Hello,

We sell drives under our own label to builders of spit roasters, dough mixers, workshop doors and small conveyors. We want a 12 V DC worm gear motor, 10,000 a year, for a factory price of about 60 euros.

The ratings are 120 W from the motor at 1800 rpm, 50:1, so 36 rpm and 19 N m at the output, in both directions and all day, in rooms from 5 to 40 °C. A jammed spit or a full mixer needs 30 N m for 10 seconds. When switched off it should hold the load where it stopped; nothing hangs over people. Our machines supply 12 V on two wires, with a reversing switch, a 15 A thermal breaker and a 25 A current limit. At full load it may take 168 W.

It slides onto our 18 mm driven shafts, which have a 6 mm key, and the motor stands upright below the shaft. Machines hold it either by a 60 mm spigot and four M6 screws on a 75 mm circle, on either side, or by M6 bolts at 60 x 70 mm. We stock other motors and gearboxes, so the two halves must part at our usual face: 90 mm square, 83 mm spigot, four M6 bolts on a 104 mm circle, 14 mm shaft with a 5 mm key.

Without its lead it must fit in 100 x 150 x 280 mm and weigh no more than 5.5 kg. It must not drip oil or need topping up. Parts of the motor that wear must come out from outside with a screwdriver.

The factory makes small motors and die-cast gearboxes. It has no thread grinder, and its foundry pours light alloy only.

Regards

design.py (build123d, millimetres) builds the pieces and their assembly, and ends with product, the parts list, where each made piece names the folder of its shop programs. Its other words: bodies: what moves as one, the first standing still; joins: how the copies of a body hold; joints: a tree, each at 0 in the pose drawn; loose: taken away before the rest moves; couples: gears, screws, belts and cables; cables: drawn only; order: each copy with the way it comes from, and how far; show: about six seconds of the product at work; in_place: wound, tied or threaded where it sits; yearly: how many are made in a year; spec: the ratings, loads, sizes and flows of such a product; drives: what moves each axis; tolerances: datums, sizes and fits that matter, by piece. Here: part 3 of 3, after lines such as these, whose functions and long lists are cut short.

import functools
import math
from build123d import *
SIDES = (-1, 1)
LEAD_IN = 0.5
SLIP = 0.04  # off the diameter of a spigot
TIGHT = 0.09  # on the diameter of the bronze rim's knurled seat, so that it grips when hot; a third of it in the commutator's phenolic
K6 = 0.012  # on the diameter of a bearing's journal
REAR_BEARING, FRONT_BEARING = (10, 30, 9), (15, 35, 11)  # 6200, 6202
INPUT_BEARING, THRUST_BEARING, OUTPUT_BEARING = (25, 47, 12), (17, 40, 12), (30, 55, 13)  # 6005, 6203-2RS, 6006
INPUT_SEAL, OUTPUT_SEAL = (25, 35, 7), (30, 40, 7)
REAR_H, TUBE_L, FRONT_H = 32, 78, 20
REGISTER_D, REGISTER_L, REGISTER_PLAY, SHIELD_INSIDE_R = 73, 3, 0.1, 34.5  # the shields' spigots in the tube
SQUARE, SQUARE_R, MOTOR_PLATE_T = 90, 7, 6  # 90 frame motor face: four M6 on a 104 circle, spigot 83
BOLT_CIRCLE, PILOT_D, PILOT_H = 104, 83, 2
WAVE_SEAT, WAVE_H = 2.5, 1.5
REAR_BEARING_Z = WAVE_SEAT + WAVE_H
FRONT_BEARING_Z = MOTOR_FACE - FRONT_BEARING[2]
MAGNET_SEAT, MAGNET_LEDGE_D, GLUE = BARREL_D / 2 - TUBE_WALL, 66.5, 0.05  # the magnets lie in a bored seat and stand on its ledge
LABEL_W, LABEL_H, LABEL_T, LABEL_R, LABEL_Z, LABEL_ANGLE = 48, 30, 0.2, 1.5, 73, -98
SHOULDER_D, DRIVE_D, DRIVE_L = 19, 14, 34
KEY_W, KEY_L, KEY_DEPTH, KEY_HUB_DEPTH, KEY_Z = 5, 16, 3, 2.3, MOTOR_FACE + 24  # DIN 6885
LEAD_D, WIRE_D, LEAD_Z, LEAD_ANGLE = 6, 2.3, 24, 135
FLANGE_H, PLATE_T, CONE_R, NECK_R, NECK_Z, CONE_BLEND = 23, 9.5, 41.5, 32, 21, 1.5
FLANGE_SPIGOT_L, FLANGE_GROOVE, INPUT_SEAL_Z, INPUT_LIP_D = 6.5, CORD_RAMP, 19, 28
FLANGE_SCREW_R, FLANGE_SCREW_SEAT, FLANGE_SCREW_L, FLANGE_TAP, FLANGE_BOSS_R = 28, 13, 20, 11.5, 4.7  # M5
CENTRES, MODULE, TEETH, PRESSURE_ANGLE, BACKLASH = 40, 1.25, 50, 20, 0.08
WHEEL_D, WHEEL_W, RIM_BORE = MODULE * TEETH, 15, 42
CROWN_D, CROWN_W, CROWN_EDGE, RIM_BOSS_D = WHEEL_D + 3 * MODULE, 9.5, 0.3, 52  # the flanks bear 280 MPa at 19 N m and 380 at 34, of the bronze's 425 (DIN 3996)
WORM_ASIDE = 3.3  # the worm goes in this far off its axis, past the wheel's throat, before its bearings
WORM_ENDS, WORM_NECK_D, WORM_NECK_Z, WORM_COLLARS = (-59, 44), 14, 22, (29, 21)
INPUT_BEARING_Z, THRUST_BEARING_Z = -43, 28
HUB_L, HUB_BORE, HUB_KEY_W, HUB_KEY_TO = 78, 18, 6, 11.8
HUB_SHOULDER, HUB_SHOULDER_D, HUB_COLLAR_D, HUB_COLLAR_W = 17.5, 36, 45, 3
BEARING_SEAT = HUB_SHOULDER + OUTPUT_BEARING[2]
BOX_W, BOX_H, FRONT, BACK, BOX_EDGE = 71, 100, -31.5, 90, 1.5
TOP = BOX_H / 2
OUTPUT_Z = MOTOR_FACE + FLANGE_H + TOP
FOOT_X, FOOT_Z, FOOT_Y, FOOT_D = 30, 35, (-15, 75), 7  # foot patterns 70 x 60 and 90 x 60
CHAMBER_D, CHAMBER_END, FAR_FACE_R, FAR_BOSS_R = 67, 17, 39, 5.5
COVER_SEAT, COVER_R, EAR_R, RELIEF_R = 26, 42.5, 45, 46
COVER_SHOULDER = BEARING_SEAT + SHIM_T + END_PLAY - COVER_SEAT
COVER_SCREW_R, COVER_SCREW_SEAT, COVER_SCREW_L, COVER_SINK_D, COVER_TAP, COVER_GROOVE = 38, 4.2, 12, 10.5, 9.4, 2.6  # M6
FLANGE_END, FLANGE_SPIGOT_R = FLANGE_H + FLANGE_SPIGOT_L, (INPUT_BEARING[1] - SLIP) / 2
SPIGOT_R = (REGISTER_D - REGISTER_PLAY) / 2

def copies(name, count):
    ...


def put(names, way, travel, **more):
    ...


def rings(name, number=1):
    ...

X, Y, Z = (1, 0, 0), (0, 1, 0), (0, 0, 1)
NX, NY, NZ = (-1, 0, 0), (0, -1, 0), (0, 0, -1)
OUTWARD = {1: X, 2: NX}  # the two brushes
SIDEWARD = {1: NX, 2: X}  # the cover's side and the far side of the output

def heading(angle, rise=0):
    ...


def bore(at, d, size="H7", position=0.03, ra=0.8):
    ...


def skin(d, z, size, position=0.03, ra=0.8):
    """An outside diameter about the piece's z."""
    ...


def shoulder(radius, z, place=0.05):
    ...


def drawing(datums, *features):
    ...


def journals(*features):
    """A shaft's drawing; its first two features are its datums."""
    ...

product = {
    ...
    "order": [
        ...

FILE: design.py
        {"group": "reducer", "steps": [
            {"put": ["Housing-1"]}, put("@wheel", NX, 80), put("@cover", NX, 25), put(copies("Cover screw", 4), NX, 20),
            {"put": ["Worm shaft-1"], "path": [[0, -WORM_ASIDE, 0], [0, 0, -BOX_H]]}, put(rings("Input bearing"), NZ, 35), put(rings("Thrust bearing"), Z, 25),
            put("Shaft circlip-1", Z, 12), put("Worm shim-1", Z, 12), put("Bore circlip-1", Z, 12), put("End cap-1", Z, 10),
            *[put(f"Output seal-{k}", SIDEWARD[k], 10) for k in SIDEWARD], put("@flange", NZ, 20), put(copies("Flange screw", 4), NZ, 35),
            # 0.08 L of synthetic VG 320 oil goes in through the plug's hole and leaves 0.03 L of air; it is no piece here
            put("Plug sealing washer-1", NY, 10), put("Oil plug-1", NY, 15)]},
        {"put": ["Rear shield-1"]},
        *[put(f"@holder {k}", OUTWARD[k], 25) for k in OUTWARD], put(copies("Holder set screw", 2), NZ, 15), put("Cable bushing-1", heading(LEAD_ANGLE), 12), put(copies("Lead clip", 2), Z, 25),
        put("Timing pin-1", Z, 12), put("Wave washer-1", Z, 35), put("@armature", Z, 35), put("@field", Z, 135), put("Front shield-1", Z, 60), put(copies("Tie screw", 2), NZ, 120),
        *[put([f"{name}-{k}" for name in ("Carbon brush", "Brush spring", "Brush pigtail", "Brush terminal")], OUTWARD[k], 28) for k in OUTWARD],
        *[put(f"Brush cap-{k}", OUTWARD[k], 8) for k in OUTWARD],
        put("Drive key-1", X, 10), put("@reducer", Z, 40),
        # two of the nuts lie under the housing, so washers and nuts slide in from the side and the bolts are driven from below
        *[put(f"{name}-{k + 1}", heading(45 + 90 * k), 20) for name in ("Nut washer", "Nut spring washer", "Flange nut") for k in range(4)],
        put(copies("Head washer", 4), NZ, 10), put(copies("Head spring washer", 4), NZ, 10), put(copies("Flange bolt", 4), NZ, 35),
        *[put(f"Bore cap-{k}", SIDEWARD[k], 18) for k in SIDEWARD], put("Label-1", heading(LABEL_ANGLE), 20),
    ],
    "tolerances": {
        "Housing": drawing(
            [[-COVER_SEAT, CENTRES + 29, 29], [BEARING_SEAT - 5, CENTRES, 0], [FOOT_X, FOOT_Y[0] + 5, -TOP]],
            bore([BEARING_SEAT - 5, CENTRES, 0], OUTPUT_BEARING[1]), bore([5 - COVER_SEAT, CENTRES, 0], CHAMBER_D), bore([BEARING_SEAT + 3, CENTRES, 0], OUTPUT_SEAL[1], "H8", 0.05, 1.6),
            bore([0, 0, INPUT_BEARING_Z], INPUT_BEARING[1], position=0.05), bore([0, 0, THRUST_BEARING_Z + 5], THRUST_BEARING[1], position=0.05),
            {"at": [BEARING_SEAT, CENTRES + OUTPUT_BEARING[1] / 2 - 2, 0], "place": 0.03}),

        "Side cover": drawing(
            [shoulder(COVER_SCREW_R, 0), skin(CHAMBER_D - SLIP, -1, "h7")], skin(CHAMBER_D - SLIP, -1, "h7"), bore([0, 0, 0], OUTPUT_BEARING[1]),
            bore([0, 0, COVER_SHOULDER + 3], OUTPUT_SEAL[1], "H8", 0.05, 1.6), shoulder(OUTPUT_BEARING[1] / 2 - 2, COVER_SHOULDER, 0.03)),
        "Input flange": drawing(
            [shoulder(FLANGE_SCREW_R, FLANGE_H), skin(2 * FLANGE_SPIGOT_R, FLANGE_H + 1, "h7")], skin(2 * FLANGE_SPIGOT_R, FLANGE_H + 1, "h7"),
            bore([0, 0, INPUT_SEAL_Z + 3], INPUT_SEAL[1], "H8", 0.05, 1.6), bore([0, 0, PILOT_H - LEAD_IN], PILOT_D, position=0.05, ra=1.6)),
        "Front shield": drawing(
            [shoulder(SPIGOT_R + 1.5, 0), bore([0, 0, FRONT_H - 5], FRONT_BEARING[1])], bore([0, 0, FRONT_H - 5], FRONT_BEARING[1]), skin(2 * SPIGOT_R, -1, "h7", ra=1.6),
            skin(PILOT_D - SLIP, FRONT_H + 1, "h7", 0.05, 1.6), shoulder(FRONT_BEARING[1] / 2 - 2, FRONT_H)),
        "Rear shield": drawing(
            [shoulder(SPIGOT_R + 1.5, REAR_H), bore([0, 0, REAR_BEARING_Z + 4], REAR_BEARING[1])], bore([0, 0, REAR_BEARING_Z + 4], REAR_BEARING[1]), skin(2 * SPIGOT_R, REAR_H + 1, "h7", ra=1.6),
            shoulder(REAR_BEARING[1] / 2 - 1, WAVE_SEAT)),
        "Field tube": drawing(
            [shoulder(REGISTER_D / 2 + 1.5, TUBE_L), bore([0, 0, TUBE_L - 2], REGISTER_D)], *[bore([0, 0, z], d, "H8", 0.05, 1.6) for z, d in ((TUBE_L - 2, REGISTER_D), (2, REGISTER_D), (TUBE_L / 2, 2 * MAGNET_SEAT))],
            shoulder(REGISTER_D / 2 + 1.5, 0)),
        "Armature shaft": journals(
            skin(FRONT_BEARING[0] + K6, FRONT_BEARING_Z + 5, "js5", 0.01, 0.4), skin(REAR_BEARING[0] + K6 / 2, REAR_BEARING_Z + 4, "js5", 0.01, 0.4), skin(DRIVE_D - SLIP / 2, KEY_Z, "h6", 0.02)),
        "Worm shaft": journals(
            skin(INPUT_BEARING[0] + K6, INPUT_BEARING_Z, "js5", 0.01, 0.4), skin(THRUST_BEARING[0] + K6, THRUST_BEARING_Z + 5, "js5", 0.01, 0.4), bore([0, 0, WORM_ENDS[0] + 10], DRIVE_D, position=0.02)),
        "Output hub": journals(
            *[skin(OUTPUT_BEARING[0] + K6, s * BEARING_SEAT, "js5", 0.01, 0.4) for s in SIDES], bore([0, 0, 0], HUB_BORE, position=0.05, ra=1.6),
            skin(RIM_BORE + TIGHT, 0, "js7", ra=1.6), shoulder(HUB_SHOULDER_D / 2 - 1.5, HUB_SHOULDER), shoulder(HUB_COLLAR_D / 2 - 0.7, WHEEL_W / 2)),
        "Worm wheel": drawing([shoulder(RIM_BOSS_D / 2 - 2, WHEEL_W / 2), bore([0, 0, 0], RIM_BORE)], bore([0, 0, 0], RIM_BORE, ra=1.6))},
    "show": [{"move": {"output": 720}, "seconds": 3.4, "steady": True}, {"move": {"output": 0}, "seconds": 3.4, "steady": True}],
    "spec": {"volts": 12, "watts": 168, "grams": 5000, "size": [SQUARE, SQUARE / 2 + BACK, OUTPUT_Z + TOP], "rpm": 1800, "loads": [{"joint": "output", "newton_metres": 19}]},
}
